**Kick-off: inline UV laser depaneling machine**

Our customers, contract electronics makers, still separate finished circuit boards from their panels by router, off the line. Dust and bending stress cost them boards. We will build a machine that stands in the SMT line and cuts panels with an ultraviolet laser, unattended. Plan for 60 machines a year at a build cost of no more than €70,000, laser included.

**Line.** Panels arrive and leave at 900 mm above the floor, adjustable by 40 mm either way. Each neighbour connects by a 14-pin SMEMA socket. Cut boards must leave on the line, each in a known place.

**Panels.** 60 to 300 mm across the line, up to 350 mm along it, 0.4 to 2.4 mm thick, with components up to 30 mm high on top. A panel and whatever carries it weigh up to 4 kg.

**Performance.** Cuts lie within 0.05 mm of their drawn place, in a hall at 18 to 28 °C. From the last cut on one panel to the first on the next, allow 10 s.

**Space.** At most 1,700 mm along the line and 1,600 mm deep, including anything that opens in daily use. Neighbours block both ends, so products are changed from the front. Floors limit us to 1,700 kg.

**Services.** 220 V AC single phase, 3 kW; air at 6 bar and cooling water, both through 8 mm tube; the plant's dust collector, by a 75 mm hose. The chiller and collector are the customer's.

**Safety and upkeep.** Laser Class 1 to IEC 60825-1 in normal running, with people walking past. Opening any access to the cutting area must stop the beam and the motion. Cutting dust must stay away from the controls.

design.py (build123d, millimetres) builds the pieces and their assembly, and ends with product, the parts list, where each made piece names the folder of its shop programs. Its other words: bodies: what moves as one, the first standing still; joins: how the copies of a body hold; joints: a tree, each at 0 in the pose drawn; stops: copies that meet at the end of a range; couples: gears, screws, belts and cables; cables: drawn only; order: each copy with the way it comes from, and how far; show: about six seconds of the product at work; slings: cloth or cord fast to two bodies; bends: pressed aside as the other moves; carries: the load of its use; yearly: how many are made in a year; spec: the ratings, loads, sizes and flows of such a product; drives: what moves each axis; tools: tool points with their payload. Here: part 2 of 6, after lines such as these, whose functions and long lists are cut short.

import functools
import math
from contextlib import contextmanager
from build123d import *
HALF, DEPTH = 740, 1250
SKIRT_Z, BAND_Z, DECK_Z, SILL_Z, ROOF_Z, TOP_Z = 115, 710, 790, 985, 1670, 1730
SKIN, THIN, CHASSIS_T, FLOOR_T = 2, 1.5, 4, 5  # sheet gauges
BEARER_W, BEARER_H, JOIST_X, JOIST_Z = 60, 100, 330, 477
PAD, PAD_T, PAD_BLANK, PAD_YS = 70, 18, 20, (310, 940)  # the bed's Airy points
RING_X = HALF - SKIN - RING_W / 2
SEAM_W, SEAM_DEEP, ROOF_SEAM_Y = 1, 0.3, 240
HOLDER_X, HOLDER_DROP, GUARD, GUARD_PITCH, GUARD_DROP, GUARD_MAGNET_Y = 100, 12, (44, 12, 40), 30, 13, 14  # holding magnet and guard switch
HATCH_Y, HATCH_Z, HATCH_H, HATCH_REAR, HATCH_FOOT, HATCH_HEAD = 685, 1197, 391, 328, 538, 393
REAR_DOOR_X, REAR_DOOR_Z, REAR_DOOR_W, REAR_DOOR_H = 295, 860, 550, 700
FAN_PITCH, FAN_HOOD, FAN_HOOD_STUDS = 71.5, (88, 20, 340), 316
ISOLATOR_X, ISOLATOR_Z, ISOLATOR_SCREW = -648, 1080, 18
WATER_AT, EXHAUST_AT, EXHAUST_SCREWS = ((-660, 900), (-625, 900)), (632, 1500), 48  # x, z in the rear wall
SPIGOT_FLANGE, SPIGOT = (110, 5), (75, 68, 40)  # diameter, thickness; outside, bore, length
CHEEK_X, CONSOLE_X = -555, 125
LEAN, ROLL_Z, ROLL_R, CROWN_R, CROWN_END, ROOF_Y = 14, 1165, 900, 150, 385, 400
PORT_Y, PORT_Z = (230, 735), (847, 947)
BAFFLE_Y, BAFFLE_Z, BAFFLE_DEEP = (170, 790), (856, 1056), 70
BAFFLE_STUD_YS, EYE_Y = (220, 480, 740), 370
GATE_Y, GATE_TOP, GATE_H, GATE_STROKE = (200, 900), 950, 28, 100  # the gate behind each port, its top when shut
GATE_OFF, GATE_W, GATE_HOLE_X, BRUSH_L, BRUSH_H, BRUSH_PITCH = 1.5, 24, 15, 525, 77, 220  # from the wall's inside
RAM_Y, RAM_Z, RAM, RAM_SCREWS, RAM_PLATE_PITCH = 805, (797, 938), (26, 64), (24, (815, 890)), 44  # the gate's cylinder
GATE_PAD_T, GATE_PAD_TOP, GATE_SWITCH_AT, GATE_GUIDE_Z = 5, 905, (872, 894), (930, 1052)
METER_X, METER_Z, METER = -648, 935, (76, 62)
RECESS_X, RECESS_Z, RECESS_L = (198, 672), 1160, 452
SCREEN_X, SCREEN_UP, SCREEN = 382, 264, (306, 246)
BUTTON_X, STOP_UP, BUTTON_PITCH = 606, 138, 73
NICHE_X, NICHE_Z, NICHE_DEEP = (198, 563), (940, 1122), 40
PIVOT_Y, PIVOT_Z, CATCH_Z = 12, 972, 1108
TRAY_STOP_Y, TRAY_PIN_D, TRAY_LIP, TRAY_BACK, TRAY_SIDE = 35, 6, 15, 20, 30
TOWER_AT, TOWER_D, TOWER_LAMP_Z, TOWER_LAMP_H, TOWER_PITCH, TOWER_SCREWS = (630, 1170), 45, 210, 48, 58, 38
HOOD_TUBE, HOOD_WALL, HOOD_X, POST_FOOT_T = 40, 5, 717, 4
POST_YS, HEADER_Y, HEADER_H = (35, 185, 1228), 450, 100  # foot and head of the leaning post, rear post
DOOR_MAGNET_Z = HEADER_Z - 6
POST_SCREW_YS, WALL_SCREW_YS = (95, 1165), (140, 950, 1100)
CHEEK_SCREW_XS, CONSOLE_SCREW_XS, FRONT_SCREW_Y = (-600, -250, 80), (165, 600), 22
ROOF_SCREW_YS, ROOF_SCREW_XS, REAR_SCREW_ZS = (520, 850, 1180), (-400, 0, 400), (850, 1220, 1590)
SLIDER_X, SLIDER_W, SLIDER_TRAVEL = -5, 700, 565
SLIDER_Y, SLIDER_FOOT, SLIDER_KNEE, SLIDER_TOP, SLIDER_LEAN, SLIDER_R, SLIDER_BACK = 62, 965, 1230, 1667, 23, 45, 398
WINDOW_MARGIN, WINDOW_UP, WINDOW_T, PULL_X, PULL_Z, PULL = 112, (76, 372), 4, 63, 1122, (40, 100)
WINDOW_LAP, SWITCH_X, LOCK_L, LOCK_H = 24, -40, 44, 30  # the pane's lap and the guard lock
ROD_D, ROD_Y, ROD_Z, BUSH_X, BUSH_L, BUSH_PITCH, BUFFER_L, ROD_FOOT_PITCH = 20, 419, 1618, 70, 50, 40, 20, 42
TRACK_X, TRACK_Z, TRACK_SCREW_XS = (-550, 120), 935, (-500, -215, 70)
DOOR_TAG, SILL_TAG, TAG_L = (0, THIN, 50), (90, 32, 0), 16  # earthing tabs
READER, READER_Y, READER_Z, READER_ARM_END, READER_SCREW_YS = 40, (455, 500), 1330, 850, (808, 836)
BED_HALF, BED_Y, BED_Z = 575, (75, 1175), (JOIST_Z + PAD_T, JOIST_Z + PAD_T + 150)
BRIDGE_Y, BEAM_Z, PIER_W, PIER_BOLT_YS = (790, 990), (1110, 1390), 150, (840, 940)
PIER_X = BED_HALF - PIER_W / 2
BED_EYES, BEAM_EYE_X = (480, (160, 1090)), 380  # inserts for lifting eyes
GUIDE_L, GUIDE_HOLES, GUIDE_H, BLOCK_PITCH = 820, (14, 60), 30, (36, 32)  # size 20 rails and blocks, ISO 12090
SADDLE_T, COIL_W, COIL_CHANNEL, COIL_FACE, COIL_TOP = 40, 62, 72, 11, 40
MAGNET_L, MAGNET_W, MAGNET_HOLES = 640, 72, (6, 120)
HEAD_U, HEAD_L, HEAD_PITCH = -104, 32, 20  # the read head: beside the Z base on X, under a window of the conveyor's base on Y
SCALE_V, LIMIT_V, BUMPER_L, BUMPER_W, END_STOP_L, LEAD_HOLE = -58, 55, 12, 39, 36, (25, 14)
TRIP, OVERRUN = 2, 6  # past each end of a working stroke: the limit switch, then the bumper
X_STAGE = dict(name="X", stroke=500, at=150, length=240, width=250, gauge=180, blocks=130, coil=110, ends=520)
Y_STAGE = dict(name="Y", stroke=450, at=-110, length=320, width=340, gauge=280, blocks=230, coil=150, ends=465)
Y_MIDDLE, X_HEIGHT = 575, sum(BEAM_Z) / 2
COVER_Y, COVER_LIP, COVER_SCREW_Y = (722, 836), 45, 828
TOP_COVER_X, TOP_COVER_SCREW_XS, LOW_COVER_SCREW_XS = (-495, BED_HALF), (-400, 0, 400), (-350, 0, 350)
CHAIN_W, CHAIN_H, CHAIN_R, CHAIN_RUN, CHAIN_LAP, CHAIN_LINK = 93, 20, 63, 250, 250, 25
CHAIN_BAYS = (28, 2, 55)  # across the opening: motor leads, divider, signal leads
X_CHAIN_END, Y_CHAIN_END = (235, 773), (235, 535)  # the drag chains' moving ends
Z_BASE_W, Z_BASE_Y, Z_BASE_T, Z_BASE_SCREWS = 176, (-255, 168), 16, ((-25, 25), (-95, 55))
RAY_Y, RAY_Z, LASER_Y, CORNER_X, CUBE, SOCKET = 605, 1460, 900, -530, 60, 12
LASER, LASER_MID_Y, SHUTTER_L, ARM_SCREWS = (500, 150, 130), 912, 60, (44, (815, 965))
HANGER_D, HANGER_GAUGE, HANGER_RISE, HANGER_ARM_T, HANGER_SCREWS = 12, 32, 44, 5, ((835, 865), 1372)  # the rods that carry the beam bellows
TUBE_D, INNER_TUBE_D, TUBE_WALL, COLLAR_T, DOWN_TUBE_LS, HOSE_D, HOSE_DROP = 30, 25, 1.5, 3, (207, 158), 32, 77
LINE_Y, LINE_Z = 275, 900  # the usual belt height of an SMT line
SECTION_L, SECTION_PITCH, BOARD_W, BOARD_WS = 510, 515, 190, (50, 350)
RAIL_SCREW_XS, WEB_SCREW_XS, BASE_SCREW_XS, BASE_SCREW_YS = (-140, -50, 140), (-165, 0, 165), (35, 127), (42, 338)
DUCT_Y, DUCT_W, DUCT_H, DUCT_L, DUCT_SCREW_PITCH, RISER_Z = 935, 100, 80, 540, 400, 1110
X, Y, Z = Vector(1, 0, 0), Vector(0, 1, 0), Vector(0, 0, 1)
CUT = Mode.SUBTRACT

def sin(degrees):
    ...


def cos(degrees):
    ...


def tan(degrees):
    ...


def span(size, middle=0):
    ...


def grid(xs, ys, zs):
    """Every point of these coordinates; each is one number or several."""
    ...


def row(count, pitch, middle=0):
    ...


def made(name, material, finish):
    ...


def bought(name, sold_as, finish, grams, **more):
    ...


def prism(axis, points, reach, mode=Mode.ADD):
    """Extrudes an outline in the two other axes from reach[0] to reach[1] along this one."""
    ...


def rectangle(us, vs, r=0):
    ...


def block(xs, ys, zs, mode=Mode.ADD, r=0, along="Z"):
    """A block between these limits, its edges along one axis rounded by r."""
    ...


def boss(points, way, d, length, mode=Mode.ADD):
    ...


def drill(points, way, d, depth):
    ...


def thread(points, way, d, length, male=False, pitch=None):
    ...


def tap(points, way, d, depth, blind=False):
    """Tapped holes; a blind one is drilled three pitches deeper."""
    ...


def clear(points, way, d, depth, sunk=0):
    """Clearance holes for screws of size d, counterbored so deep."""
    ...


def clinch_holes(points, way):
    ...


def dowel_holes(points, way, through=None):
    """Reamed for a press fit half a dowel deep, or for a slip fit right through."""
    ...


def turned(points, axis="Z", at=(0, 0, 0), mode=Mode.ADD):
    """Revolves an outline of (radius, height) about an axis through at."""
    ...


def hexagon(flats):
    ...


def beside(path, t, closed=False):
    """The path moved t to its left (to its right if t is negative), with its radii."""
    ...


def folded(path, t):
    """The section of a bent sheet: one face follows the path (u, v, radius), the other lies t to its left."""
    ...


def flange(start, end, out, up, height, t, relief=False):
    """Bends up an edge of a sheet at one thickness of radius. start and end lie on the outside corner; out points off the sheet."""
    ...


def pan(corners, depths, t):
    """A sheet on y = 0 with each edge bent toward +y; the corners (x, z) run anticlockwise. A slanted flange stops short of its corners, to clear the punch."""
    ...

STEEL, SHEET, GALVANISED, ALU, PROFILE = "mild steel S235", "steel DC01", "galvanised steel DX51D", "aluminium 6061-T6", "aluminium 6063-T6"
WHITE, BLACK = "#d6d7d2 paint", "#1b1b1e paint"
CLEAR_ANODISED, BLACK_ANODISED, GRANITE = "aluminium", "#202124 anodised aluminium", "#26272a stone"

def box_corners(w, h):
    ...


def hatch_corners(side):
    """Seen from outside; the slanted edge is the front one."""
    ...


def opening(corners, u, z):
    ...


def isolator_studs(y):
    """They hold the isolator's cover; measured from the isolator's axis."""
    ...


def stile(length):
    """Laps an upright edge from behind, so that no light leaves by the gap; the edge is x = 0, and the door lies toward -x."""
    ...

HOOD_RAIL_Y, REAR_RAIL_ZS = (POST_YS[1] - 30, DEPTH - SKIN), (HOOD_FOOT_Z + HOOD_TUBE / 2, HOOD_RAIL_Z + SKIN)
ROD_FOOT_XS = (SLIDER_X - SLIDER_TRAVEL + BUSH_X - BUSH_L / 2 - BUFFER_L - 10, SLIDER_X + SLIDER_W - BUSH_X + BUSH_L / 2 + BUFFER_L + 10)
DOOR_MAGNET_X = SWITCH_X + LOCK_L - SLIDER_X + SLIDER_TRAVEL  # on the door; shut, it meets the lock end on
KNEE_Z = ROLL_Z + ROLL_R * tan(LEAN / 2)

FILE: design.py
HOOD = [(0, DECK_Z), (0, KNEE_Z, ROLL_R), ((TOP_Z - KNEE_Z) * tan(LEAN), TOP_Z, CROWN_R), (CROWN_END, TOP_Z, 2 * SKIN), (ROOF_Y, ROOF_Z + 1)]  # y, z
LINING = beside(HOOD, -SKIN)
SLIDER = [(SLIDER_Y, SLIDER_FOOT), (SLIDER_Y, SLIDER_KNEE, 2 * SKIN), (SLIDER_Y + (SLIDER_TOP - SLIDER_KNEE) * tan(SLIDER_LEAN), SLIDER_TOP, SLIDER_R), (SLIDER_BACK, SLIDER_TOP, 2 * SKIN), (SLIDER_BACK, DOOR_MAGNET_Z - 8)]
PANEL = Location((0, SKIN, RECESS_Z), (-LEAN, 0, 0))  # the monitor panel's face: x as the machine's, z up the slope, +y inward
SLOPE = Location((0, SLIDER_Y, SLIDER_KNEE), (-SLIDER_LEAN, 0, 0))  # the sliding door's slope, likewise
RECESS_DEEP = SKIN * cos(LEAN) + (KNEE_Z - RECESS_Z) * sin(LEAN)
SILL_BACK = SLIDER_Y - 6
BAFFLE_STUD_Z, EYE_X = BAFFLE_Z[1] + 15, HALF - SKIN - BAFFLE_DEEP + 28
ROOF_SEAM = (ROOF_SEAM_Y, ROOF_Y - 1), (ROOF_Z - SKIN - SEAM_W, ROOF_Z - SKIN)  # y, z on each side wall, where the crown stands on the roof's line
CHEEK_SEAM = (CHEEK_X - SEAM_W, CHEEK_X), (DECK_Z + 4 * SKIN, SILL_Z - 4 * SKIN)  # x, z under the cheek's inner edge


def sloped(place, points):
    """Points (inward, up) of a sloping face as (y, z) of the machine."""
    return [tuple((place * Pos(0, a, b)).position)[1:] for a, b, *_ in points]


def side_wall(side):
    x, through, top = side * HALF, (side * HALF, side * (HALF - SKIN)), ROOF_Z - SKIN
    with BuildPart() as part:
        prism("X", [*LINING, (LINING[-1][0], top), (DEPTH, top), (DEPTH, DECK_Z)], through)
        flange((x, POST_SCREW_YS[0] + 22, DECK_Z), (x, POST_SCREW_YS[1] - 22, DECK_Z), -Z, -X * side, 38, SKIN, relief=True)
        flange((x, ROOF_Y + 10, top), (x, DEPTH - 8, top), Z, -X * side, 36, SKIN, relief=True)
        prism("X", opening(hatch_corners(1), HATCH_Y, HATCH_Z), through, CUT)
        block(through, PORT_Y, PORT_Z, CUT)
        block((x, x - side * SEAM_DEEP), *ROOF_SEAM, CUT)  # a scribed seam
        drill(grid(x, BAFFLE_STUD_YS, BAFFLE_STUD_Z), -X * side, 4, SKIN)
        clear(grid(side * RING_X, WALL_SCREW_YS, DECK_Z), Z, 6, SKIN)
        clear(grid(side * HOOD_X, ROOF_SCREW_YS, top), -Z, 6, SKIN)
    return part.part


@made("Left wall", SHEET, WHITE)
def make_left_wall():
    return side_wall(-1)


@made("Right wall", SHEET, WHITE)
def make_right_wall():
    return side_wall(1)


@made("Cheek", SHEET, WHITE)
def make_cheek():
    """The rolled left cheek and the doorway's sill, in one sheet."""
    with BuildPart() as part:
        prism("X", folded(HOOD, -SKIN), (-HALF, CHEEK_X))
        block((CHEEK_X, CONSOLE_X), (0, SKIN), (DECK_Z, SILL_Z - 3 * SKIN))
        prism("X", folded([(0, SILL_Z - 3 * SKIN), (0, SILL_Z, 2 * SKIN), (SILL_BACK, SILL_Z, 2 * SKIN), (SILL_BACK, TRACK_Z)], -SKIN), (CHEEK_X + SKIN, CONSOLE_X))
        flange((CHEEK_SCREW_XS[0] - 30, 0, DECK_Z), (CHEEK_SCREW_XS[-1] + 30, 0, DECK_Z), -Z, Y, 36, SKIN, relief=True)
        clear(grid(CHEEK_SCREW_XS, FRONT_SCREW_Y, DECK_Z), Z, 6, SKIN)
        clinch_holes(grid(TRACK_SCREW_XS, SILL_BACK, TRACK_Z + 12), -Y)
        block(span(METER[0] - 6, METER_X), (0, SKIN), span(METER[1] - 6, METER_Z), CUT)
        drill([(ISOLATOR_X, 0, ISOLATOR_Z)], Y, 12, SKIN)
        clear(grid(span(2 * ISOLATOR_SCREW, ISOLATOR_X), 0, span(2 * ISOLATOR_SCREW, ISOLATOR_Z)), Y, 4, SKIN)
        drill(placed(Pos(ISOLATOR_X, 0, ISOLATOR_Z), isolator_studs(0)), Y, 4, SKIN)
        block(CHEEK_SEAM[0], (0, SEAM_DEEP), CHEEK_SEAM[1], CUT)  # a scribed seam
    return part.part


@made("Console", SHEET, WHITE)
def make_console():
    with BuildPart() as part:
        prism("X", folded(HOOD, -SKIN), (CONSOLE_X, HALF))
        prism("X", [(-10, RECESS_Z), (10, RECESS_Z), *sloped(PANEL, [(0, RECESS_L), (-60, RECESS_L), (-60, 100)])], RECESS_X, CUT)
        block(NICHE_X, (0, SKIN), NICHE_Z, CUT)
        flange((CONSOLE_SCREW_XS[0] - 25, 0, DECK_Z), (CONSOLE_SCREW_XS[-1] + 25, 0, DECK_Z), -Z, Y, 36, SKIN, relief=True)
        clear(grid(CONSOLE_SCREW_XS, FRONT_SCREW_Y, DECK_Z), Z, 6, SKIN)
    return part.part


@made("Jamb", SHEET, WHITE)
def make_jamb():
    """Closes the cheek and the console toward the doorway; the door passes behind it."""
    way = beside(SLIDER, 4)
    with BuildPart() as part:
        prism("X", [(SKIN, SILL_Z), *LINING[1:-1], LINING[-1][:2], (LINING[-1][0] - 4, way[2][1]), way[2], way[1], (way[0][0], SILL_Z)], (0, SKIN))
    return part.part


def screen_studs(y):
    return grid(span(SCREEN[0] + 38, SCREEN_X), y, span(SCREEN[1] - 60, SCREEN_UP))


@made("Monitor panel", SHEET, WHITE)
def make_monitor_panel():
    with BuildPart() as part:
        prism("X", folded([(0, 0), (0, RECESS_L, SKIN), (SKIN - RECESS_DEEP, RECESS_L)], -SKIN), RECESS_X)
        block(span(SCREEN[0], SCREEN_X), (0, SKIN), span(SCREEN[1], SCREEN_UP), CUT)
        drill(grid(BUTTON_X, 0, [STOP_UP + k * BUTTON_PITCH for k in range(4)]), Y, 22.5, SKIN)  # 22 mm operators, IEC 60947-5-1
        drill(screen_studs(0), Y, 4, SKIN)
    return part.part


@made("Recess cheek", SHEET, WHITE)
def make_recess_cheek():
    with BuildPart() as part:
        prism("X", [(SKIN, RECESS_Z - 10), LINING[1], *sloped(PANEL, [(SKIN - RECESS_DEEP, RECESS_L + 8), (10, RECESS_L + 8), (10, -8)])], (0, SKIN))
    return part.part


NICHE_MID, NICHE_W = sum(NICHE_X) / 2, NICHE_X[1] - NICHE_X[0]
NICHE_BACK = SKIN + NICHE_DEEP
TRAY_GAP, HEEL_GAP, KEYBOARD_HOLE = 2, 4, (60, PIVOT_Z + 36)
TRAY_Z, TRAY_FRONT, TRAY_HEEL = PIVOT_Z - PIVOT_Y, PIVOT_Z + TRAY_GAP - NICHE_Z[1], PIVOT_Z - NICHE_Z[0] - HEEL_GAP  # folded out, from the pivot
TRAY_PINS = [(PIVOT_Y, PIVOT_Z), (TRAY_STOP_Y, PIVOT_Z + TRAY_PIN_D / 2)]  # y, z of the pivot and the stop


@made("Niche", SHEET, WHITE)
def make_niche():
    w = NICHE_W + 2 * SKIN
    with BuildPart() as part:
        pan([p[:2] for p in rectangle(span(w), (NICHE_Z[0] - SKIN, NICHE_Z[1] + SKIN))], [NICHE_BACK] * 4, SKIN)
        for side in (-1, 1):
            tap([(side * w / 2, NICHE_BACK + SKIN - y, z) for y, z in TRAY_PINS], -X * side, 5, SKIN)
        clear(grid(span(30), 0, CATCH_Z), Y, 3, SKIN)
        drill([(-KEYBOARD_HOLE[0], 0, KEYBOARD_HOLE[1])], Y, 16, SKIN)
    return part.part


@made("Tray", SHEET, WHITE)
def make_tray():
    """Folded out, with its origin under the pivot. Its sides run on past the pivot and come up under the two stop pins; its back keeps the mouse when it is shut."""
    w, edge = NICHE_W / 2 - TRAY_GAP, 2 * SKIN
    front = TRAY_FRONT + edge
    with BuildPart() as part:
        block(span(2 * (w - edge)), (front, TRAY_HEEL), (0, SKIN))
        flange((edge - w, TRAY_FRONT, 0), (w - edge, TRAY_FRONT, 0), -Y, Z, TRAY_LIP, SKIN)
        for side in (-1, 1):
            flange((side * w, front, 0), (side * w, TRAY_HEEL, 0), X * side, Z, TRAY_SIDE, SKIN)
        prism("X", [(front, TRAY_LIP), (-12, TRAY_SIDE), (front, TRAY_SIDE)], span(2 * w), CUT)
        prism("X", [(-4, TRAY_SIDE), (17, PIVOT_Y), (TRAY_HEEL, PIVOT_Y), (TRAY_HEEL, TRAY_SIDE)], span(2 * w), CUT)
        drill([(-w, 0, PIVOT_Y)], X, TRAY_PIN_D + 0.5, 2 * w)
        flange((28 - w, TRAY_HEEL, 0), (w - 28, TRAY_HEEL, 0), Y, Z, TRAY_BACK, SKIN, relief=True)
    return part.part


@made("Port baffle", SHEET, BLACK)
def make_port_baffle():
    """Houses the gate of a conveyor port, origin on the wall's inside, +x inward."""
    middle = sum(BAFFLE_Y) / 2
    with BuildPart() as part:
        prism("Y", folded([(0, BAFFLE_STUD_Z + 12), (0, BAFFLE_Z[1] - SKIN, 2 * SKIN), (BAFFLE_DEEP - SKIN, BAFFLE_Z[1] - SKIN, SKIN), (BAFFLE_DEEP - SKIN, BAFFLE_Z[0])], SKIN), span(BAFFLE_Y[1] - BAFFLE_Y[0]))
        block((0, BAFFLE_DEEP), span(PORT_Y[1] - PORT_Y[0]), (BAFFLE_Z[0], PORT_Z[1]), CUT)
        clear(grid(0, [y - middle for y in BAFFLE_STUD_YS], BAFFLE_STUD_Z), X, 4, SKIN)
        for y in span(2 * (middle - EYE_Y)):
            drill([(BAFFLE_DEEP - 28, y, BAFFLE_Z[1])], -Z, 10, SKIN)
            clinch_holes(grid(BAFFLE_DEEP - 28, span(44, y), BAFFLE_Z[1]), -Z)
    return part.part


# the port's gate, drawn open: origin on the wall's inside, +x inward, y from the gate's middle
GATE_MID, GATE_Z, RAM_X = sum(GATE_Y) / 2, GATE_TOP + GATE_STROKE, GATE_PAD_T + RAM[0] / 2
BRUSH_STUD_Z, RAM_RODS = GATE_Z - GATE_H + 10, ((-23, 10), (0, 8), (23, 10))  # y, diameter
GATE_RAM = "guided air cylinder 16 x 100, 120 N at 6 bar, with two reed switches"


def brush_studs(x, way):
    """way: +1 where the piece's +y looks to the machine's rear."""
    return grid(x, row(3, BRUSH_PITCH, way * (sum(PORT_Y) / 2 - GATE_MID)), BRUSH_STUD_Z)


def ram_screws(x):
    return grid(x, span(RAM_SCREWS[0]), RAM_SCREWS[1])


def port_gate(way):
    with BuildPart() as part:
        prism("Y", folded([(GATE_OFF, GATE_Z - GATE_H), (GATE_OFF, GATE_Z, 2 * SKIN), (GATE_W, GATE_Z)], -SKIN), span(GATE_Y[1] - GATE_Y[0]))
        drill(brush_studs(GATE_OFF, way), X, 4, SKIN)
        clear(grid(GATE_HOLE_X, span(RAM_PLATE_PITCH, way * (RAM_Y - GATE_MID)), GATE_Z), -Z, 4, SKIN)
        drill(grid(GATE_HOLE_X, span(GUARD_PITCH, way * (GATE_SWITCH_AT[0] - GATE_MID)), GATE_Z), -Z, 4, SKIN)
    return part.part


@made("Left gate", SHEET, BLACK)
def make_left_gate():
    return port_gate(1)


@made("Right gate", SHEET, BLACK)
def make_right_gate():
    return port_gate(-1)


@bought("Gate brush", "light-tight strip brush 525 x 77, black nylon on a flat back", "black plastic", 110, material="PA6", flexible=True)
def make_gate_brush():
    """It parts round the rails at any width, and ends below the port's edge."""
    root = GATE_Z - GATE_H
    with BuildPart() as part:
        block((GATE_OFF + SKIN, GATE_OFF + SKIN + THIN), span(BRUSH_L), (root - BRUSH_H, root + 20))
        clear(grid(GATE_OFF + SKIN, row(3, BRUSH_PITCH), BRUSH_STUD_Z), X, 4, THIN)
    return part.part


@made("Gate guide", SHEET, WHITE)
def make_gate_guide():
    """Backs the gate's free end against a push from outside."""
    return stile(GATE_GUIDE_Z[1] - GATE_GUIDE_Z[0])


@made("Gate pad", STEEL, WHITE)
def make_gate_pad():
    """Carries the cylinder and the guard switch, and leaves room behind them for the gate's leaf. Its y = 0 is the cylinder's axis."""
    switch_y = GATE_SWITCH_AT[0] - RAM_Y
    with BuildPart() as part:
        block(span(GATE_PAD_T), (-RAM[1] / 2, switch_y + GUARD[0] / 2), (RAM_Z[0], GATE_PAD_TOP), r=3, along="X")
        tap(ram_screws(GATE_PAD_T / 2) + grid(GATE_PAD_T / 2, span(GUARD_PITCH, switch_y), GATE_SWITCH_AT[1]), -X, 4, GATE_PAD_T)
    return part.part


@bought("Gate cylinder", GATE_RAM, CLEAR_ANODISED, 520)
def make_gate_cylinder():
    with BuildPart() as part:
        block(span(RAM[0], RAM_X), span(RAM[1]), RAM_Z, r=2)
        for y, d in RAM_RODS:
            drill([(RAM_X, y, RAM_Z[1])], -Z, d + 0.05, RAM_Z[1] - RAM_Z[0] - 4)
        clear(ram_screws(GATE_PAD_T), X, 4, RAM[0])
    return part.part


@bought("Gate ram", GATE_RAM, "steel", 330)
def make_gate_ram():
    under = RAM_Z[1] + GATE_STROKE
    with BuildPart() as part:
        block(span(RAM[0] - 2, RAM_X), span(RAM[1] - 2), (under, GATE_Z - SKIN), r=2)
        for y, d in RAM_RODS:
            boss([(RAM_X, y, under)], -Z, d, RAM_Z[1] - RAM_Z[0] - 5)
        tap(grid(GATE_HOLE_X, span(RAM_PLATE_PITCH), GATE_Z - SKIN), -Z, 4, 8)
    return part.part


def tower_screws(z):
    return grid(span(TOWER_SCREWS, TOWER_AT[0]), span(TOWER_SCREWS, TOWER_AT[1]), z)


@made("Roof", SHEET, WHITE)
def make_roof():
    with BuildPart() as part:
        block(span(2 * HALF), (ROOF_Y, DEPTH), (-SKIN, 0))
        flange((50 - HALF, ROOF_Y, 0), (HALF - 50, ROOF_Y, 0), -Y, -Z, 22, SKIN, relief=True)
        clear(grid(span(2 * HOOD_X), ROOF_SCREW_YS, 0) + grid(ROOF_SCREW_XS, POST_YS[2], 0), -Z, 5, SKIN)
        drill([(*TOWER_AT, 0)], -Z, 16, SKIN)
        clinch_holes(tower_screws(0), -Z)
    return part.part


def exhaust_screws(y):
    return [(EXHAUST_AT[0] + EXHAUST_SCREWS * cos(a), y, EXHAUST_AT[1] + EXHAUST_SCREWS * sin(a)) for a in range(45, 360, 90)]


REAR_WALL_SCREWS = grid(span(2 * HOOD_X), DEPTH, REAR_SCREW_ZS) + grid(ROOF_SCREW_XS, DEPTH, REAR_RAIL_ZS)


@made("Rear wall", SHEET, WHITE)
def make_rear_wall():
    through = (DEPTH - SKIN, DEPTH)
    with BuildPart() as part:
        block(span(2 * (HALF - SKIN)), through, (DECK_Z, ROOF_Z - SKIN))
        for x in span(2 * REAR_DOOR_X):
            prism("Y", opening(box_corners(REAR_DOOR_W, REAR_DOOR_H), x, REAR_DOOR_Z), through, CUT)
        clear(REAR_WALL_SCREWS, -Y, 5, SKIN)
        drill([(EXHAUST_AT[0], DEPTH, EXHAUST_AT[1])], -Y, 40.5, SKIN)
        drill([(x, DEPTH, z) for x, z in WATER_AT], -Y, 14.5, SKIN)
        clinch_holes(exhaust_screws(DEPTH), -Y)
    return part.part


@made("Exhaust spigot", ALU, CLEAR_ANODISED)
def make_exhaust_spigot():
    """For the dust collector's 75 mm hose; it stands over the fume hose's gland."""
    (rim, t), (outside, inside, length) = SPIGOT_FLANGE, SPIGOT
    with BuildPart() as part:
        turned([(inside / 2, 0), (rim / 2, 0), (rim / 2, t), (outside / 2, t), (outside / 2, length - 1), (outside / 2 - 1, length), (inside / 2, length)])
        clear([(EXHAUST_SCREWS * cos(a), EXHAUST_SCREWS * sin(a), t) for a in range(45, 360, 90)], -Z, 4, t)
    return part.part


# ---------------------------------------------------------------- sliding door: origin on its left edge
WINDOW_X = (WINDOW_MARGIN, SLIDER_W - WINDOW_MARGIN)


@made("Sliding door", SHEET, WHITE)
def make_sliding_door():
    with BuildPart() as part:
        prism("X", folded(SLIDER, -SKIN), (0, SLIDER_W))
        prism("X", sloped(SLOPE, rectangle((-1, SKIN + 1), WINDOW_UP)), WINDOW_X, CUT)
        block(span(PULL[0] - 8, PULL_X), (SLIDER_Y, SLIDER_Y + SKIN), span(PULL[1] - 8, PULL_Z), CUT)
        for x in (BUSH_X, SLIDER_W - BUSH_X):
            clear(grid(span(BUSH_PITCH, x), SLIDER_BACK, span(BUSH_PITCH, ROD_Z)), -Y, 6, SKIN)
        clear(grid(span(GUARD_PITCH, DOOR_MAGNET_X), SLIDER_BACK, DOOR_MAGNET_Z), -Y, 4, SKIN)
        drill(placed(SLOPE, window_studs(0)), Y.rotate(Axis.X, -SLIDER_LEAN), 4, SKIN)
    return part.part


@made("Door rib", SHEET, WHITE)
def make_door_rib():
    outer, inner = beside(SLIDER, -SKIN), beside([p[:2] for p in SLIDER], -26)
    with BuildPart() as part:
        prism("X", [(outer[0][0], SILL_Z - 5), *outer[1:4], (outer[3][0], inner[3][1]), inner[2], inner[1], (inner[0][0], SILL_Z - 5)], (0, SKIN))
    return part.part


def window_studs(y):
    xs, ups = (row(3, (high - low + WINDOW_LAP) / 2, (low + high) / 2) for low, high in (WINDOW_X, WINDOW_UP))
    return [p for p in grid(xs, y, ups) if (p[0], p[2]) != (xs[1], ups[1])]


def pane(ys):
    xs, ups = ((low - WINDOW_LAP, high + WINDOW_LAP) for low, high in (WINDOW_X, WINDOW_UP))
    block(xs, ys, ups, r=8, along="Y")


@made("Door window", "acrylic", "#2a1d10 plastic")
def make_door_window():
    """Filter acrylic that stops 355 nm light. Its holes are wide, so that it can grow with heat."""
    with BuildPart() as part:
        pane((SKIN, SKIN + WINDOW_T))
        drill(window_studs(SKIN), Y, 8, WINDOW_T)
    return part.part


@made("Window frame", SHEET, BLACK)
def make_window_frame():
    ys = (SKIN + WINDOW_T, 2 * SKIN + WINDOW_T)
    with BuildPart() as part:
        pane(ys)
        block(WINDOW_X, ys, WINDOW_UP, CUT, r=4, along="Y")
        clear(window_studs(ys[0]), Y, 4, SKIN)
    return part.part


TRACK_SLOT = span(SKIN + 2, SLIDER_Y - SILL_BACK + SKIN / 2)
TRACK_SECTION = [(0, 0), (6, 0), (6, 21), (14, 21), (14, 40), (TRACK_SLOT[1], 40), (TRACK_SLOT[1], 27), (TRACK_SLOT[0], 27), (TRACK_SLOT[0], 40), (0, 40)]


@made("Door track", "HDPE", "black plastic")
def make_door_track():
    with BuildPart() as part:
        prism("X", TRACK_SECTION, TRACK_X)
        clear(grid(TRACK_SCREW_XS, 6, 12), -Y, 4, 6)
    return part.part


@bought("Door rod", "hardened chromed shaft 20 h6 x 1255", "chrome", 3095)
def make_door_rod():
    with BuildPart() as part:
        boss([(ROD_FOOT_XS[0] - 10, 0, 0)], X, ROD_D, ROD_FOOT_XS[1] - ROD_FOOT_XS[0] + 20)
    return part.part


@bought("Rod support", "shaft support SK20 with its clamp screw", CLEAR_ANODISED, 70)
def make_rod_support():
    base = HEADER_Y - ROD_Y
    with BuildPart() as part:
        prism("X", [(base, -30), (base, 30), (base - 10, 30), (base - 10, 15), (-20, 15), (-20, -15), (base - 10, -15), (base - 10, -30)], span(20))
        drill([(-10, 0, 0)], X, ROD_D, 20)
        block(span(20), (-20, 0), span(1.5), CUT)
        clear(grid(0, base, span(ROD_FOOT_PITCH)), -Y, 6, 10)
    return part.part


@bought("Door bushing", "linear ball bushing block SC20UU", CLEAR_ANODISED, 255)
def make_door_bushing():
    face = SLIDER_BACK - ROD_Y
    with BuildPart() as part:
        prism("X", [(face, -27), (face, 27), (14, 27), (20, 16), (20, -16), (14, -27)], span(BUSH_L))
        drill([(-BUSH_L / 2, 0, 0)], X, ROD_D + 0.1, BUSH_L)
        tap(grid(span(BUSH_PITCH), face, span(BUSH_PITCH)), Y, 6, 12)
    return part.part


@bought("Door buffer", "polyurethane shaft buffer 20 x 38 x 20", "#c9a227 rubber", 20, material="TPU")
def make_door_buffer():
    with BuildPart() as part:
        turned(rectangle((ROD_D / 2 - 0.25, 19), span(BUFFER_L)), "X")
    return part.part


# ---------------------------------------------------------------- bought fittings: origin on the panel's outside, +y inward
def spring_clips(w, h, t):
    """Two moulded clips that snap behind a panel of thickness t."""
    for side in (-1, 1):
        prism("Z", [(side * (w / 2 - 1), t), (side * (w / 2 + 1), t), (side * (w / 2 - 1), t + 8)], span(h / 3))


@bought("Door pull", "snap-in recessed pull 40 x 100, chromed ABS", "chrome", 30, material="ABS", inside="black plastic")
def make_door_pull():
    w, h = PULL[0] - 9, PULL[1] - 9
    with BuildPart() as part:
        block(span(PULL[0]), (-2, 0), span(PULL[1]), r=4, along="Y")
        block(span(w), (0, 20), span(h))
        block(span(w - 8), (-2, 18), span(h - 10), CUT, r=4, along="Y")
        spring_clips(w, h, SKIN)
    return part.part


@bought("Climate meter", "snap-in panel thermometer and hygrometer with its own cell", "#3c4030 plastic", 60, material="ABS")
def make_climate_meter():
    w, h = METER[0] - 7, METER[1] - 7
    with BuildPart() as part:
        block(span(METER[0]), (-2, 0), span(METER[1]), r=2, along="Y")
        block(span(w), (0, 18), span(h))
        block(span(w - 8), (-2, -1.5), span(h - 8), CUT)
        spring_clips(w, h, SKIN)
    return part.part


@bought("Monitor", "15 inch open-frame monitor 24 V 25 W", "#141417 plastic", 2600)
def make_monitor():
    with BuildPart() as part:
        block(span(SCREEN[0] + 54, SCREEN_X), (SKIN, SKIN + 2), span(SCREEN[1] + 20, SCREEN_UP))
        block(span(SCREEN[0] + 16, SCREEN_X), (SKIN + 2, 34), span(SCREEN[1] + 20, SCREEN_UP))
        clear(screen_studs(SKIN), Y, 4, 2)
    return part.part


def barrel(d, length, pitch):
    """The threaded barrel of a panel fitting."""
    boss([(0, 0, 0)], Y, d, length)
    thread([(0, length, 0)], -Y, d, length, male=True, pitch=pitch)


def panel_nut(d, flats, pitch):
    with BuildPart() as part:
        prism("Y", hexagon(flats), (0, 4))
        drill([(0, 0, 0)], Y, d, 4)
        thread([(0, 0, 0)], Y, d, 4, pitch=pitch)
    return part.part


@bought("Push button", "22 mm stainless push button with ring light, 24 V", "chrome", 45)
def make_push_button():
    with BuildPart() as part:
        turned([(0, 0), (15, 0), (15, -1.5), (13, -3.5), (10, -3.5), (10, -2), (8.5, -2), (8.5, -3), (0, -3)], "Y")
        barrel(22, 20, 1)
        boss([(0, 20, 0)], Y, 19, 14)
    return part.part


@bought("Emergency stop", "22 mm emergency stop, 40 mm mushroom, two break contacts", "#a01c18 plastic", 70)
def make_emergency_stop():
    with BuildPart() as part:
        turned([(0, -2), (15, -2), (15, -12), (11, -14), (11, -22), (20, -24), (20, -36, 5), (0, -39)], "Y")
        boss([(0, -2, 0)], Y, 22, 2)
        barrel(22, 18, 1)
        boss([(0, 18, 0)], Y, 20, 14)
    return part.part


@bought("Stop guard", "yellow guard for a 22 mm emergency stop", "#e3cf2c plastic", 20, material="ABS")
def make_stop_guard():
    with BuildPart() as part:
        turned([(11.2, 0), (31, 0), (33, -42), (29, -42), (27, -2), (11.2, -2)], "Y")
        prism("X", [(-9, 40), (-9, 28), (-43, 14, 12), (-43, -14, 12), (-9, -28), (-9, -40), (-50, -40), (-50, 40)], span(70), CUT)
    return part.part


@bought("Operator nut", "panel nut M22 x 1", "zinc steel", 6)
def make_operator_nut():
    return panel_nut(22, 26, 1)


@bought("Socket nut", "panel nut M20 x 1.5", "zinc steel", 6)
def make_socket_nut():
    return panel_nut(20, 24, 1.5)


@bought("Bulkhead nut", "panel nut M14 x 1", "zinc steel", 4)
def make_bulkhead_nut():
    return panel_nut(14, 17, 1)


@bought("Line socket", "14-pin circular panel socket for the SMEMA handshake, M20", "black plastic", 20)
def make_line_socket():
    with BuildPart() as part:
        boss([(0, 0, 0)], -Y, 25, 4)
        barrel(20, 16, 1.5)
        drill([(0, -4, 0)], Y, 17, 12)
        block(span(3), (-4, 8), (7, 9))  # key
    return part.part


@bought("Mains gland", "cable gland M20 x 1.5", "black plastic", 15)
def make_mains_gland():
    with BuildPart() as part:
        prism("Y", hexagon(24), (-5, 0))
        turned([(0, -5), (11.5, -5), (11.5, -24, 5), (0, -24)], "Y")
        barrel(20, 10, 1.5)
        drill([(0, -24, 0)], Y, 10, 34)
    return part.part


@bought("Hose gland", "gland M40 x 1.5 for a 32 mm hose", "black plastic", 60)
def make_hose_gland():
    """Grips and seals the fume hose in the rear wall."""
    with BuildPart() as part:
        prism("Y", hexagon(46), (-8, 0))
        turned([(0, -8), (22.5, -8), (22.5, -34, 5), (0, -34)], "Y")
        barrel(40, 12, 1.5)
        drill([(0, -34, 0)], Y, HOSE_D, 46)
    return part.part


@bought("Gland nut", "panel nut M40 x 1.5", "zinc steel", 18)
def make_gland_nut():
    return panel_nut(40, 46, 1.5)

@bought("Bulkhead", "push-in bulkhead union for 8 mm tube, M14", "nickel", 22)
def make_bulkhead():
    with BuildPart() as part:
        prism("Y", hexagon(16), (-4, 0))
        barrel(14, 22, 1)
        drill([(0, -4, 0)], Y, 8, 26)
    return part.part


@bought("Isolator plate", "yellow front plate for a rotary isolator, 64 x 64", "#dcc463 plastic", 25, material="ABS")
def make_isolator_plate():
    with BuildPart() as part:
        block(span(64), (-4, 0), span(64), r=4, along="Y")
        drill([(0, 0, 0)], -Y, 8.2, 4)
        clear(grid(span(2 * ISOLATOR_SCREW), 0, span(2 * ISOLATOR_SCREW)), -Y, 4, 4)
    return part.part


@bought("Isolator handle", "red handle for a rotary isolator, pressed on its splined shaft", "#c01a1a plastic", 25, material="ABS")
def make_isolator_handle():
    with BuildPart() as part:
        boss([(0, -7, 0)], -Y, 54, 9)
        block(span(14), (-34, -16), span(62), r=6, along="Y")
        drill([(0, -7, 0)], -Y, 7.94, 12)
    return part.part


@bought("Isolator", "rotary isolator 2-pole 32 A, lockable", "#2c2c2e plastic", 180)
def make_isolator():
    with BuildPart() as part:
        block(span(50), (SKIN, 55), span(56), r=3, along="Y")
        boss([(0, SKIN, 0)], -Y, 8, 21)
        tap(grid(span(2 * ISOLATOR_SCREW), SKIN, span(2 * ISOLATOR_SCREW)), Y, 4, 10)
    return part.part


@bought("Fan", "fan 80 x 80 x 25, 24 V 3 W, with finger guard", "black plastic", 90)
def make_fan():
    with BuildPart() as part:
        block(span(80), (0, 25), span(80), r=4, along="Y")
        drill([(0, 0, 0)], Y, 76, 25)
        boss([(0, 2, 0)], Y, 32, 23)
        for d in (44, 56, 68):
            turned(rectangle((d / 2, d / 2 + 1.5), (23, 25)), "Y")
        block(span(78), (23, 25), span(3))
        block(span(3), (23, 25), span(78))
        with Locations(*[Rot(0, 72 * k, 0) * Pos(26, 12, 0) * Rot(40, 0, 0) for k in range(5)]):
            Box(22, 20, 1.5)
        clear(grid(span(FAN_PITCH), 0, span(FAN_PITCH)), Y, 4, 25)
    return part.part


TOWER = "signal tower 45 mm, red, amber and green LED, 24 V 5 W"


@bought("Tower stem", TOWER, CLEAR_ANODISED, 330)
def make_tower_stem():
    r = TOWER_D / 2
    with BuildPart() as part:
        block(span(50), span(50), (0, 4), r=6)
        turned([(0, 4), (15, 4), (15, 60), (17, 60), (17, 108), (13, 108), (13, 116), (r, 120), (r, TOWER_LAMP_Z), (12, TOWER_LAMP_Z), (12, TOWER_LAMP_Z + 3 * TOWER_PITCH), (0, TOWER_LAMP_Z + 3 * TOWER_PITCH)])
        for k in range(3):
            boss([(0, 0, TOWER_LAMP_Z + TOWER_LAMP_H + k * TOWER_PITCH)], Z, TOWER_D, TOWER_PITCH - TOWER_LAMP_H)
        boss([(0, 0, 0)], -Z, 15.5, 8)  # the lead's bush, which pilots in the roof
        drill([(0, 0, -8)], Z, 9, 48)
        clear(grid(span(TOWER_SCREWS), span(TOWER_SCREWS), 4), -Z, 4, 4)
    return part.part


def tower_lens():
    with BuildPart() as part:
        turned(rectangle((TOWER_D / 2 - 2, TOWER_D / 2), (0, TOWER_LAMP_H)))
    return part.part


@bought("Green lens", TOWER, "#0c7a35 plastic", 15)
def make_green_lens():
    return tower_lens()


@bought("Amber lens", TOWER, "#e06c10 plastic", 15)
def make_amber_lens():
    return tower_lens()


@bought("Red lens", TOWER, "#b0141e plastic", 15)
def make_red_lens():
    return tower_lens()


@bought("Port photocell", "diffuse photocell 24 V PNP on its foot, 200 mm range", "#8d8f90 plastic", 40)
def make_port_photocell():
    with BuildPart() as part:
        block(span(20), span(56), (0, 3), r=3)
        block(span(20), span(32), (3, 45), r=2)
        clear(grid(0, span(44), 3), -Z, 4, 3)
    return part.part


@bought("Door switch", "electromagnetic guard lock with coded safety switch, two channels, 24 V, 500 N locked, 30 N latching", "black plastic", 380)
def make_door_switch():
    """Its +x face holds the door's magnet; it reads open as soon as they part."""
    with BuildPart() as part:
        block(span(LOCK_L), (-68, 12), (-LOCK_H, 0), r=3)
        clear(grid(span(GUARD_PITCH), 0, 0), -Z, 4, LOCK_H)
    return part.part


@bought("Door magnet", "coded latching magnet and armature for a guard lock", "black plastic", 150)
def make_door_magnet():
    with BuildPart() as part:
        block(span(LOCK_L), (0, 40), (-18, 7), r=3, along="Y")
        tap(grid(span(GUARD_PITCH), 0, 0), Y, 4, 10)
    return part.part


@bought("Hose clip", "rubber-lined steel P-clip 32", "zinc steel", 20)
def make_hose_clip():
    with BuildPart() as part:
        block(span(15), (-8, 26), (-2, 0))
        turned(rectangle((HOSE_D / 2, HOSE_D / 2 + 3), span(15)), "X", (0, 26, -HOSE_D / 2 - 3))
        clear([(0, 0, 0)], -Z, 4, 2)
    return part.part


def grommet(hole, inside):
    """Its groove takes a sheet from y = 0 to SKIN; the tapered lip is pushed through."""
    r = hole / 2
    with BuildPart() as part:
        turned([(inside / 2, -1.5), (r + 1.5, -1.5), (r + 1.5, 0), (r, 0), (r, SKIN), (r + 0.8, SKIN), (r + 0.8, SKIN + 0.5), (r, SKIN + 1.5), (inside / 2, SKIN + 1.5)], "Y")
    return part.part


@bought("Small grommet", "rubber grommet for an 8 mm hole", "black rubber", 1, material="rubber")
def make_small_grommet():
    return grommet(8, 5)


@bought("Large grommet", "rubber grommet for a 16 mm hole", "black rubber", 2, material="rubber")
def make_large_grommet():
    return grommet(16, 10)


@bought("Tray pin", "shoulder screw 6 x 5, M5", "blackened steel", 5)
def make_tray_pin():
    r = TRAY_PIN_D / 2
    with BuildPart() as part:
        turned([(0, -9), (2.5, -9), (2.5, 0), (r, 0), (r, 5), (5, 5), (5, 9), (0, 9)])
        prism("Z", hexagon(3), (6.5, 9), CUT)
        thread([(0, 0, 0)], -Z, 5, 9, male=True)
    return part.part


@bought("Earth tag", "weld-on earthing tab 6.3 mm with its push-on receptacle", "zinc steel", 3, material=STEEL)
def make_earth_tag():
    with BuildPart() as part:
        block(span(20), span(12), (0, 1), r=1)
        block(span(7), span(3.5), (1, TAG_L))
    return part.part


@bought("Tray catch", "magnetic push catch 45 x 12, 30 N", "#77797a plastic", 20)
def make_tray_catch():
    with BuildPart() as part:
        block(span(45), (SKIN, NICHE_BACK), span(12), r=2, along="Y")
        tap(grid(span(30), NICHE_BACK, 0), -Y, 3, 8)
    return part.part


@bought("Keyboard", "compact USB keyboard 260 x 105", "#202022 plastic", 330)
def make_keyboard():
    with BuildPart() as part:
        block(span(260), span(105), (0, 12), r=5)
        with BuildSketch(Plane.XY.offset(12)):
            with GridLocations(17.5, 17, 14, 6):
                Rectangle(14.5, 14)
        extrude(amount=4)
    return part.part


@bought("Mouse", "cordless mouse", "#18181a plastic", 80)
def make_mouse():
    with BuildPart() as part:
        for z, w, l in ((0, 56, 96), (12, 58, 98), (24, 46, 74), (31, 18, 30)):
            with BuildSketch(Plane.XY.offset(z)):
                Ellipse(w / 2, l / 2)
        loft()
    return part.part


# ---------------------------------------------------------------- linear-motor stages: x along the travel, z off the granite
Y_DATUM = Pos(0, Y_MIDDLE, BED_Z[1]) * Rot(Z=90)
X_DATUM = Pos(0, BRIDGE_Y[0], X_HEIGHT) * Rot(X=90)
SADDLE_TOP = GUIDE_H + SADDLE_T
X_CHAIN_DATUM = Pos(*X_CHAIN_END, BEAM_Z[1] + SKIN)  # under the moving end, +x along the travel
Y_CHAIN_DATUM = Pos(*Y_CHAIN_END, BED_Z[1]) * Rot(Z=90)
LASER_FEET = [(LASER[0] / 2 + 12, 0, 0), (-LASER[0] / 2 - 12, -60, 0), (-LASER[0] / 2 - 12, 60, 0)]
SHUTTER_X = -LASER[0] / 2 - SHUTTER_L / 2


def placed(place, points):
    return [(place * Pos(Vector(p))).position for p in points]


def reach(stage):
    """From mid-stroke to the saddle's end face at the end of its working stroke."""
    return (stage["stroke"] + stage["length"]) / 2


def stage_range(stage):
    """From bumper to bumper."""
    return [side * (stage["stroke"] / 2 + OVERRUN) - stage["at"] for side in (-1, 1)]


def guide_screws(stage, z):
    return grid(row(*GUIDE_HOLES), span(stage["gauge"]), z)


def magnet_screws(z):
    return grid(row(*MAGNET_HOLES), span(MAGNET_W - 10), z)


def block_screws(stage, z):
    return [p for x, y, _ in grid(span(stage["blocks"]), span(stage["gauge"]), 0) for p in grid(span(BLOCK_PITCH[0], x), span(BLOCK_PITCH[1], y), z)]


def coil_screws(z):
    return grid(span(80), span(36), z)


def head_screws(z):
    return grid(span(HEAD_PITCH, HEAD_U), SCALE_V, z)


def stage_ends(stage):
    """For each end: the places of the limit switch, the end stop and the bellows bracket, each with +x pointing away from mid-stroke."""
    for side in (-1, 1):
        turn = Rot(Z=90 - 90 * side)
        yield [Pos(side * x, y, 0) * turn for x, y in ((reach(stage) + TRIP, LIMIT_V), (reach(stage) + OVERRUN + BUMPER_L, LIMIT_V), (stage["ends"], 0))]


LIMIT_SCREW, END_STOP_SCREWS = [(-15, 0, 0)], grid((16, 29), 0, 0)


def chain_screws(end, z):
    return grid(end - 12, span(16), z)


def chain_loop(stage):
    """Where the loop's centre is drawn, from the moving end; the fixed end lies at mid-stroke."""
    return -CHAIN_RUN - (stage["stroke"] / 2 + stage["at"]) / 2


def riser_screws(x):
    return grid(x, DUCT_Y, span(DUCT_SCREW_PITCH, RISER_Z))


def bracket_screws(stage):
    return grid(20, span(stage["width"] - 80), 0)


def stage_inserts(datum, stage):
    way = placed(datum, [-Z])[0] - datum.position
    fours, fives = magnet_screws(0), guide_screws(stage, 0)
    for switch, stop, bracket in stage_ends(stage):
        fours += placed(switch, LIMIT_SCREW)
        fives += placed(stop, END_STOP_SCREWS) + placed(bracket, bracket_screws(stage))
    tap(placed(datum, fours), way, 4, 12)
    tap(placed(datum, fives), way, 5, 15)


def section_screws(side, z):
    """Where the entry or exit conveyor stands over the bed."""
    return grid([side * (SECTION_PITCH - BASE_SCREW_XS[1]), side * (SECTION_PITCH + BASE_SCREW_XS[0])], [LINE_Y + y for y in BASE_SCREW_YS], z)


@bought("Granite bed", "lapped granite plate 1150 x 1100 x 150, grade 00, with threaded inserts", GRANITE, 560000, material="granite")
def make_granite_bed():
    with BuildPart() as part:
        block(span(2 * BED_HALF), BED_Y, BED_Z)
        chamfer(part.edges(), 3)
        stage_inserts(Y_DATUM, Y_STAGE)
        tap(section_screws(-1, BED_Z[1]) + section_screws(1, BED_Z[1]), -Z, 6, 18)
        tap(placed(Y_CHAIN_DATUM, chain_screws(-Y_STAGE["at"], 0)), -Z, 4, 12)
        clear(grid(span(2 * JOIST_X), PAD_YS, BED_Z[1]), -Z, 12, BED_Z[1] - BED_Z[0], 14)
        tap(grid(span(2 * BED_EYES[0]), BED_EYES[1], BED_Z[1]), -Z, 20, 40)
        clear(grid(span(2 * PIER_X), PIER_BOLT_YS, BED_Z[0]), Z, 12, BED_Z[1] - BED_Z[0], 14)
    return part.part


@bought("Granite post", "lapped granite post 150 x 200 x 465, with threaded inserts", GRANITE, 41000, material="granite")
def make_granite_post():
    high = BEAM_Z[0] - BED_Z[1]
    with BuildPart() as part:
        block(span(PIER_W), BRIDGE_Y, (0, high))
        chamfer(part.edges(), 3)
        tap(grid(0, PIER_BOLT_YS, 0), Z, 12, 40)
        tap(grid(0, PIER_BOLT_YS, high), -Z, 12, 40)
        for side in (-1, 1):
            tap([Vector(riser_screws(side * PIER_W / 2)[0]) - Z * BED_Z[1]], -X * side, 4, 12)
    return part.part


@bought("Granite beam", "lapped granite beam 1150 x 200 x 280, grade 00, with threaded inserts", GRANITE, 189000, material="granite")
def make_granite_beam():
    top = BEAM_Z[1]
    with BuildPart() as part:
        block(span(2 * BED_HALF), BRIDGE_Y, BEAM_Z)
        chamfer(part.edges(), 3)
        stage_inserts(X_DATUM, X_STAGE)
        clear(grid(span(2 * PIER_X), PIER_BOLT_YS, top), -Z, 12, top - BEAM_Z[0], 14)
        tap(grid(TOP_COVER_SCREW_XS, COVER_SCREW_Y, top), -Z, 5, 15)
        tap(grid(LOW_COVER_SCREW_XS, COVER_SCREW_Y, BEAM_Z[0]), Z, 5, 15)
        tap(placed(Pos(0, LASER_MID_Y, top), LASER_FEET) + grid(span(ARM_SCREWS[0], CORNER_X), ARM_SCREWS[1], top), -Z, 6, 18)
        for side in (-1, 1):
            tap(riser_screws(side * BED_HALF)[1:], -X * side, 4, 12)
            tap(grid(side * BED_HALF, *HANGER_SCREWS), -X * side, 5, 15)
        tap(grid(span(2 * BEAM_EYE_X), sum(BRIDGE_Y) / 2, top), -Z, 12, 30)
        tap(grid(-BED_HALF, READER_SCREW_YS, READER_Z), X, 5, 15)
        tap(grid(SHUTTER_X - 10, span(66, LASER_Y), top), -Z, 4, 12)
    return part.part


def profile_rail(w, h, length, holes, d, sunk):
    with BuildPart() as part:
        half = [(w / 2, 0), (w / 2, 0.3 * h), (0.36 * w, 0.45 * h), (0.36 * w, 0.6 * h), (w / 2, 0.75 * h), (w / 2, 0.9 * h), (0.42 * w, h)]
        prism("X", half + [(-y, z) for y, z in half[::-1]], span(length))
        clear(grid(holes, 0, h), -Z, d, h, sunk)
    return part.part


def runner_block(rail_w, rail_h, w, length, top, pitch, d):
    """Steel body between two end caps with wipers; its ball rows run in the rail's grooves."""
    with BuildPart() as part:
        block(span(0.66 * length), span(w), (4.5, top))
        block(span(length), span(w - 2), (5, top - 1.5))
        half = [(rail_w / 2 + 0.05, 0), (rail_w / 2 + 0.05, 0.35 * rail_h), (0.38 * rail_w, 0.47 * rail_h), (0.38 * rail_w, 0.58 * rail_h), (rail_w / 2 + 0.05, 0.73 * rail_h), (rail_w / 2 + 0.05, rail_h + 0.05)]
        prism("X", half + [(-y, z) for y, z in half[::-1]], span(length), CUT)
        tap(grid(span(pitch[0]), span(pitch[1]), top), -Z, d, d + 1)
    return part.part


@bought("Guide rail", "profile rail HGR20 x 820, precision grade", "steel", 1810)
def make_guide_rail():
    return profile_rail(20, 17.5, GUIDE_L, row(*GUIDE_HOLES), 5, 8.5)


@bought("Guide block", "ball runner block HGH20CA, light preload, with wipers", "#7c8286 steel", 300)
def make_guide_block():
    return runner_block(20, 17.5, 44, 77, GUIDE_H, BLOCK_PITCH, 5)


@bought("Magnet track", "linear motor magnet track 640 x 72, pole pitch 16", "nickel", 2900)
def make_magnet_track():
    with BuildPart() as part:
        block(span(MAGNET_L), span(MAGNET_W), (0, 6))
        with BuildSketch(Plane.XY.offset(6)):
            with GridLocations(16, 0, MAGNET_L // 16, 1):
                Rectangle(13, 50)
        extrude(amount=COIL_FACE - 7)
        clear(magnet_screws(6), -Z, 4, 6)
    return part.part


def coil(stage):
    with BuildPart() as part:
        block(span(stage["coil"]), span(COIL_W), (COIL_FACE, COIL_TOP), r=3)
        tap(coil_screws(COIL_TOP), -Z, 5, 10)
    return part.part


@bought("X coil", "iron-core linear motor coil, 150 N, 450 N peak, 2.3 A, with thermistor", "#1e2a38 plastic", 1100)
def make_x_coil():
    return coil(X_STAGE)


@bought("Y coil", "iron-core linear motor coil, 200 N, 600 N peak, 3 A, with thermistor", "#1e2a38 plastic", 1500)
def make_y_coil():
    return coil(Y_STAGE)


@bought("Scale tape", "self-adhesive steel encoder tape 8 x 560, 20 micron pitch, with origin mark", "gold", 15)
def make_scale_tape():
    with BuildPart() as part:
        block(span(560, HEAD_U), span(8, SCALE_V), (0, 0.5))
    return part.part


@bought("Read head", "optical encoder read head 0.1 micron, 5 V, on its shim block", "#8f1d1d anodised aluminium", 40)
def make_read_head():
    with BuildPart() as part:
        block(span(HEAD_L, HEAD_U), span(14, SCALE_V), (2.5, GUIDE_H), r=2)
        tap(head_screws(GUIDE_H), -Z, 3, 8)
    return part.part


@bought("Limit switch", "reflective optical limit switch 24 V, 5 mm range", "black plastic", 12)
def make_limit_switch():
    with BuildPart() as part:
        block(span(20), span(14), (0, 26))
        block((-21, 0), span(14), (0, 4))
        clear(placed(Pos(Z=4), LIMIT_SCREW), -Z, 4, 4)
    return part.part


@made("End stop", ALU, BLACK_ANODISED)
def make_end_stop():
    with BuildPart() as part:
        block((0, END_STOP_L), span(22), (0, BUMPER_W + 9))
        clear(placed(Pos(Z=BUMPER_W + 9), END_STOP_SCREWS), -Z, 5, BUMPER_W + 9, 8)
        tap([(0, 0, BUMPER_W)], X, 4, 8, blind=True)
    return part.part


@bought("Bumper", "polyurethane bumper 14 x 12 with M4 stud", "#1f5fbf plastic", 5)
def make_bumper():
    with BuildPart() as part:
        turned([(0, -BUMPER_L), (5.5, -BUMPER_L), (7, 0), (2, 0), (2, 6.5), (0, 6.5)], "X")
        thread([(0, 0, 0)], X, 4, 6.5, male=True)
    return part.part


def saddle(stage):
    block(span(stage["length"]), span(stage["width"]), (GUIDE_H, SADDLE_TOP), r=4)
    block(span(stage["length"]), span(COIL_CHANNEL), (GUIDE_H, COIL_TOP), CUT)
    clear(block_screws(stage, SADDLE_TOP), -Z, 5, SADDLE_T, 15)
    clear(coil_screws(SADDLE_TOP), -Z, 5, SADDLE_TOP - COIL_TOP, 8)
    clear(head_screws(SADDLE_TOP), -Z, 3, SADDLE_T, 20)  # their play sets the head on its tape


TABLE_Y = Y_MIDDLE + Y_STAGE["at"]
X_CABLE_HOLES = grid(102, (0, SCALE_V + 4), SADDLE_TOP)


@made("Y saddle", ALU, BLACK_ANODISED)
def make_y_saddle():
    with BuildPart() as part:
        saddle(Y_STAGE)
        for side in (-1, 1):
            block(span(70, side * 100), span(190), (SADDLE_TOP - 20, SADDLE_TOP), CUT, r=12)
            block(span(100), span(80, side * 115), (SADDLE_TOP - 28, SADDLE_TOP), CUT, r=12)
        tap(grid([LINE_Y + y - TABLE_Y for y in BASE_SCREW_YS], span(2 * BASE_SCREW_XS[1]), SADDLE_TOP), -Z, 6, 14, blind=True)
        dowel_holes(grid([LINE_Y + y - TABLE_Y for y in BASE_SCREW_YS], 0, SADDLE_TOP), -Z)
    return part.part


@made("X saddle", ALU, BLACK_ANODISED)
def make_x_saddle():
    with BuildPart() as part:
        saddle(X_STAGE)
        drill(X_CABLE_HOLES, -Z, 20, SADDLE_T)
        tap(grid(*Z_BASE_SCREWS, SADDLE_TOP), -Z, 6, 14, blind=True)
        dowel_holes(grid(0, Z_BASE_SCREWS[1], SADDLE_TOP), -Z)
    return part.part


def bellows_bracket(stage):
    with BuildPart() as part:
        prism("Y", folded([(0, SADDLE_TOP - 2), (0, 0, 2 * SKIN), (28, 0)], SKIN), span(stage["width"]))
        clear(bracket_screws(stage), Z, 5, SKIN)
        drill(grid(0, span(2 * LEAD_HOLE[0]), LEAD_HOLE[1]), X, 8, SKIN)  # a limit switch's lead, at either end
    return part.part


@made("X bellows bracket", SHEET, BLACK)
def make_x_bellows_bracket():
    return bellows_bracket(X_STAGE)


@made("Y bellows bracket", SHEET, BLACK)
def make_y_bellows_bracket():
    return bellows_bracket(Y_STAGE)


def way_bellows(stage, side, pleats):
    """A pleated hood from the bracket at that end to the saddle, with a stiff frame at each end."""
    start, end = sorted((side * stage["ends"], stage["at"] + side * stage["length"] / 2))
    xs = [start + 2 + k * (end - start - 4) / (2 * pleats) for k in range(2 * pleats + 1)]
    half, top, fold = stage["width"] / 2, SADDLE_TOP - 2, 13
    with BuildPart() as part:
        for wall, mode in ((0, Mode.ADD), (2.5, CUT)):
            with BuildPart(mode=mode):
                edge = [(x, half - wall - fold * (k % 2)) for k, x in enumerate(xs)]
                prism("Z", edge + [(x, -y) for x, y in edge[::-1]], (5, top))
                prism("Y", [(x, top - wall - fold * (k % 2)) for k, x in enumerate(xs)] + [(xs[-1], 5), (xs[0], 5)], span(2 * half), Mode.INTERSECT)
        for x in (start, end - 2):
            prism("X", folded([(-half, 5), (-half, top), (half, top), (half, 5)], -fold), (x, x + 2))
    return part.part


@bought("Left bellows", "fabric way bellows 250 x 63, 700 open, hook-and-loop ends", "black fabric", 330, material="fabric")
def make_left_bellows():
    return way_bellows(X_STAGE, -1, 32)


@bought("Right bellows", "fabric way bellows 250 x 63, 700 open, right hand, hook-and-loop ends", "black fabric", 330, material="fabric")
def make_right_bellows():
    return way_bellows(X_STAGE, 1, 32)


@bought("Front bellows", "fabric way bellows 340 x 63, 560 open, hook-and-loop ends", "black fabric", 320, material="fabric")
def make_front_bellows():
    return way_bellows(Y_STAGE, -1, 24)


@bought("Rear bellows", "fabric way bellows 340 x 63, 560 open, rear, hook-and-loop ends", "black fabric", 320, material="fabric")
def make_rear_bellows():
    return way_bellows(Y_STAGE, 1, 24)


DRAG_CHAIN = "nylon drag chain 14 x 85, R63, one divider, 38 links with end links"


def chain_links(path, links):
    """A length of drag chain about this middle line: each link is two side plates, two cross bars and a divider."""
    prism("Y", folded(beside(path, CHAIN_H / 2), -CHAIN_H), span(CHAIN_W))
    prism("Y", folded(beside(path, CHAIN_H / 2 - 3), 6 - CHAIN_H), span(CHAIN_W - 8), CUT)
    with Locations(*links):
        Box(CHAIN_LINK / 2, CHAIN_W - 8, CHAIN_H + 2, mode=CUT)
    prism("Y", folded(beside(path, CHAIN_H / 2 - 3), 6 - CHAIN_H), span(CHAIN_BAYS[1], (CHAIN_BAYS[0] - CHAIN_BAYS[2]) / 2))


@bought("Chain run", DRAG_CHAIN, "black plastic", 220, material="PA6")
def make_chain_run():
    """The links that stay straight; its origin is under the end link."""
    with BuildPart() as part:
        chain_links([(-CHAIN_RUN, CHAIN_H / 2), (0, CHAIN_H / 2)], [Pos(x, 0, CHAIN_H / 2) for x in range(12 - CHAIN_RUN, -CHAIN_LINK, CHAIN_LINK)])
        block((-CHAIN_LINK, 0), span(CHAIN_W - 8), (3, CHAIN_H), CUT)
        clear(chain_screws(0, 3), -Z, 4, 3)
    return part.part


@bought("Chain loop", DRAG_CHAIN, "black plastic", 390, material="PA6")
def make_chain_loop():
    """The links that roll from one run to the other, at half the stage's speed."""
    low, high = CHAIN_H / 2, CHAIN_H / 2 + 2 * CHAIN_R
    links = [Pos(x, 0, z) for x in range(12, CHAIN_LAP, CHAIN_LINK) for z in (low, high)]
    links += [Pos(Z=low + CHAIN_R) * Rot(Y=a) * Pos(Z=-CHAIN_R) for a in range(18, 180, 36)]
    with BuildPart() as part:
        chain_links([(CHAIN_LAP, low), (-CHAIN_R, low, CHAIN_R), (-CHAIN_R, high, CHAIN_R), (CHAIN_LAP, high)], links)
        block((CHAIN_LAP - CHAIN_LINK, CHAIN_LAP), span(CHAIN_W - 8), (0, CHAIN_H + 2 * CHAIN_R), CUT)  # side plates only, where it laps the end links' screws
    return part.part


@made("Reader arm", PROFILE, BLACK_ANODISED)
def make_reader_arm():
    with BuildPart() as part:
        block(span(READER), (READER_Y[1], READER_ARM_END), span(READER))
        block(span(READER - 6), (READER_Y[1], READER_ARM_END), span(READER - 6), CUT)
        clear(grid(READER / 2, READER_SCREW_YS, 0), -X, 5, 3)
        drill(grid(-READER / 2, READER_SCREW_YS, 0), X, 10, 3)  # passes the screw's head
        clear(grid(0, span(20, READER_Y[1] + 20), READER / 2), -Z, 4, 3)
    return part.part


@bought("Code reader", "fixed matrix-code reader 24 V 3 W, Ethernet, with mounting tongue", "#c9cbcd anodised aluminium", 160)
def make_code_reader():
    """Reads each panel's code on the entry conveyor."""
    with BuildPart() as part:
        block(span(READER), READER_Y, span(READER), r=3, along="Y")
        block(span(READER - 7), (READER_Y[1], READER_Y[1] + 40), (8, READER / 2 - 3))
        drill([(0, sum(READER_Y) / 2, -READER / 2)], Z, 28, 2)
        tap(grid(0, span(20, READER_Y[1] + 20), READER / 2 - 3), -Z, 4, 9)
    return part.part


@made("Top cover", SHEET, WHITE)
def make_top_cover():
    """Roofs the X bellows and is the drag chain's trough."""
    with BuildPart() as part:
        prism("X", folded([(COVER_Y[0], COVER_LIP), (COVER_Y[0], 0, 2 * SKIN), (COVER_Y[1], 0)], SKIN), TOP_COVER_X)
        clear(grid(TOP_COVER_SCREW_XS, COVER_SCREW_Y, 0), Z, 5, SKIN)
        clinch_holes(placed(Pos(*X_CHAIN_END), chain_screws(-X_STAGE["at"], 0)), Z)
    return part.part
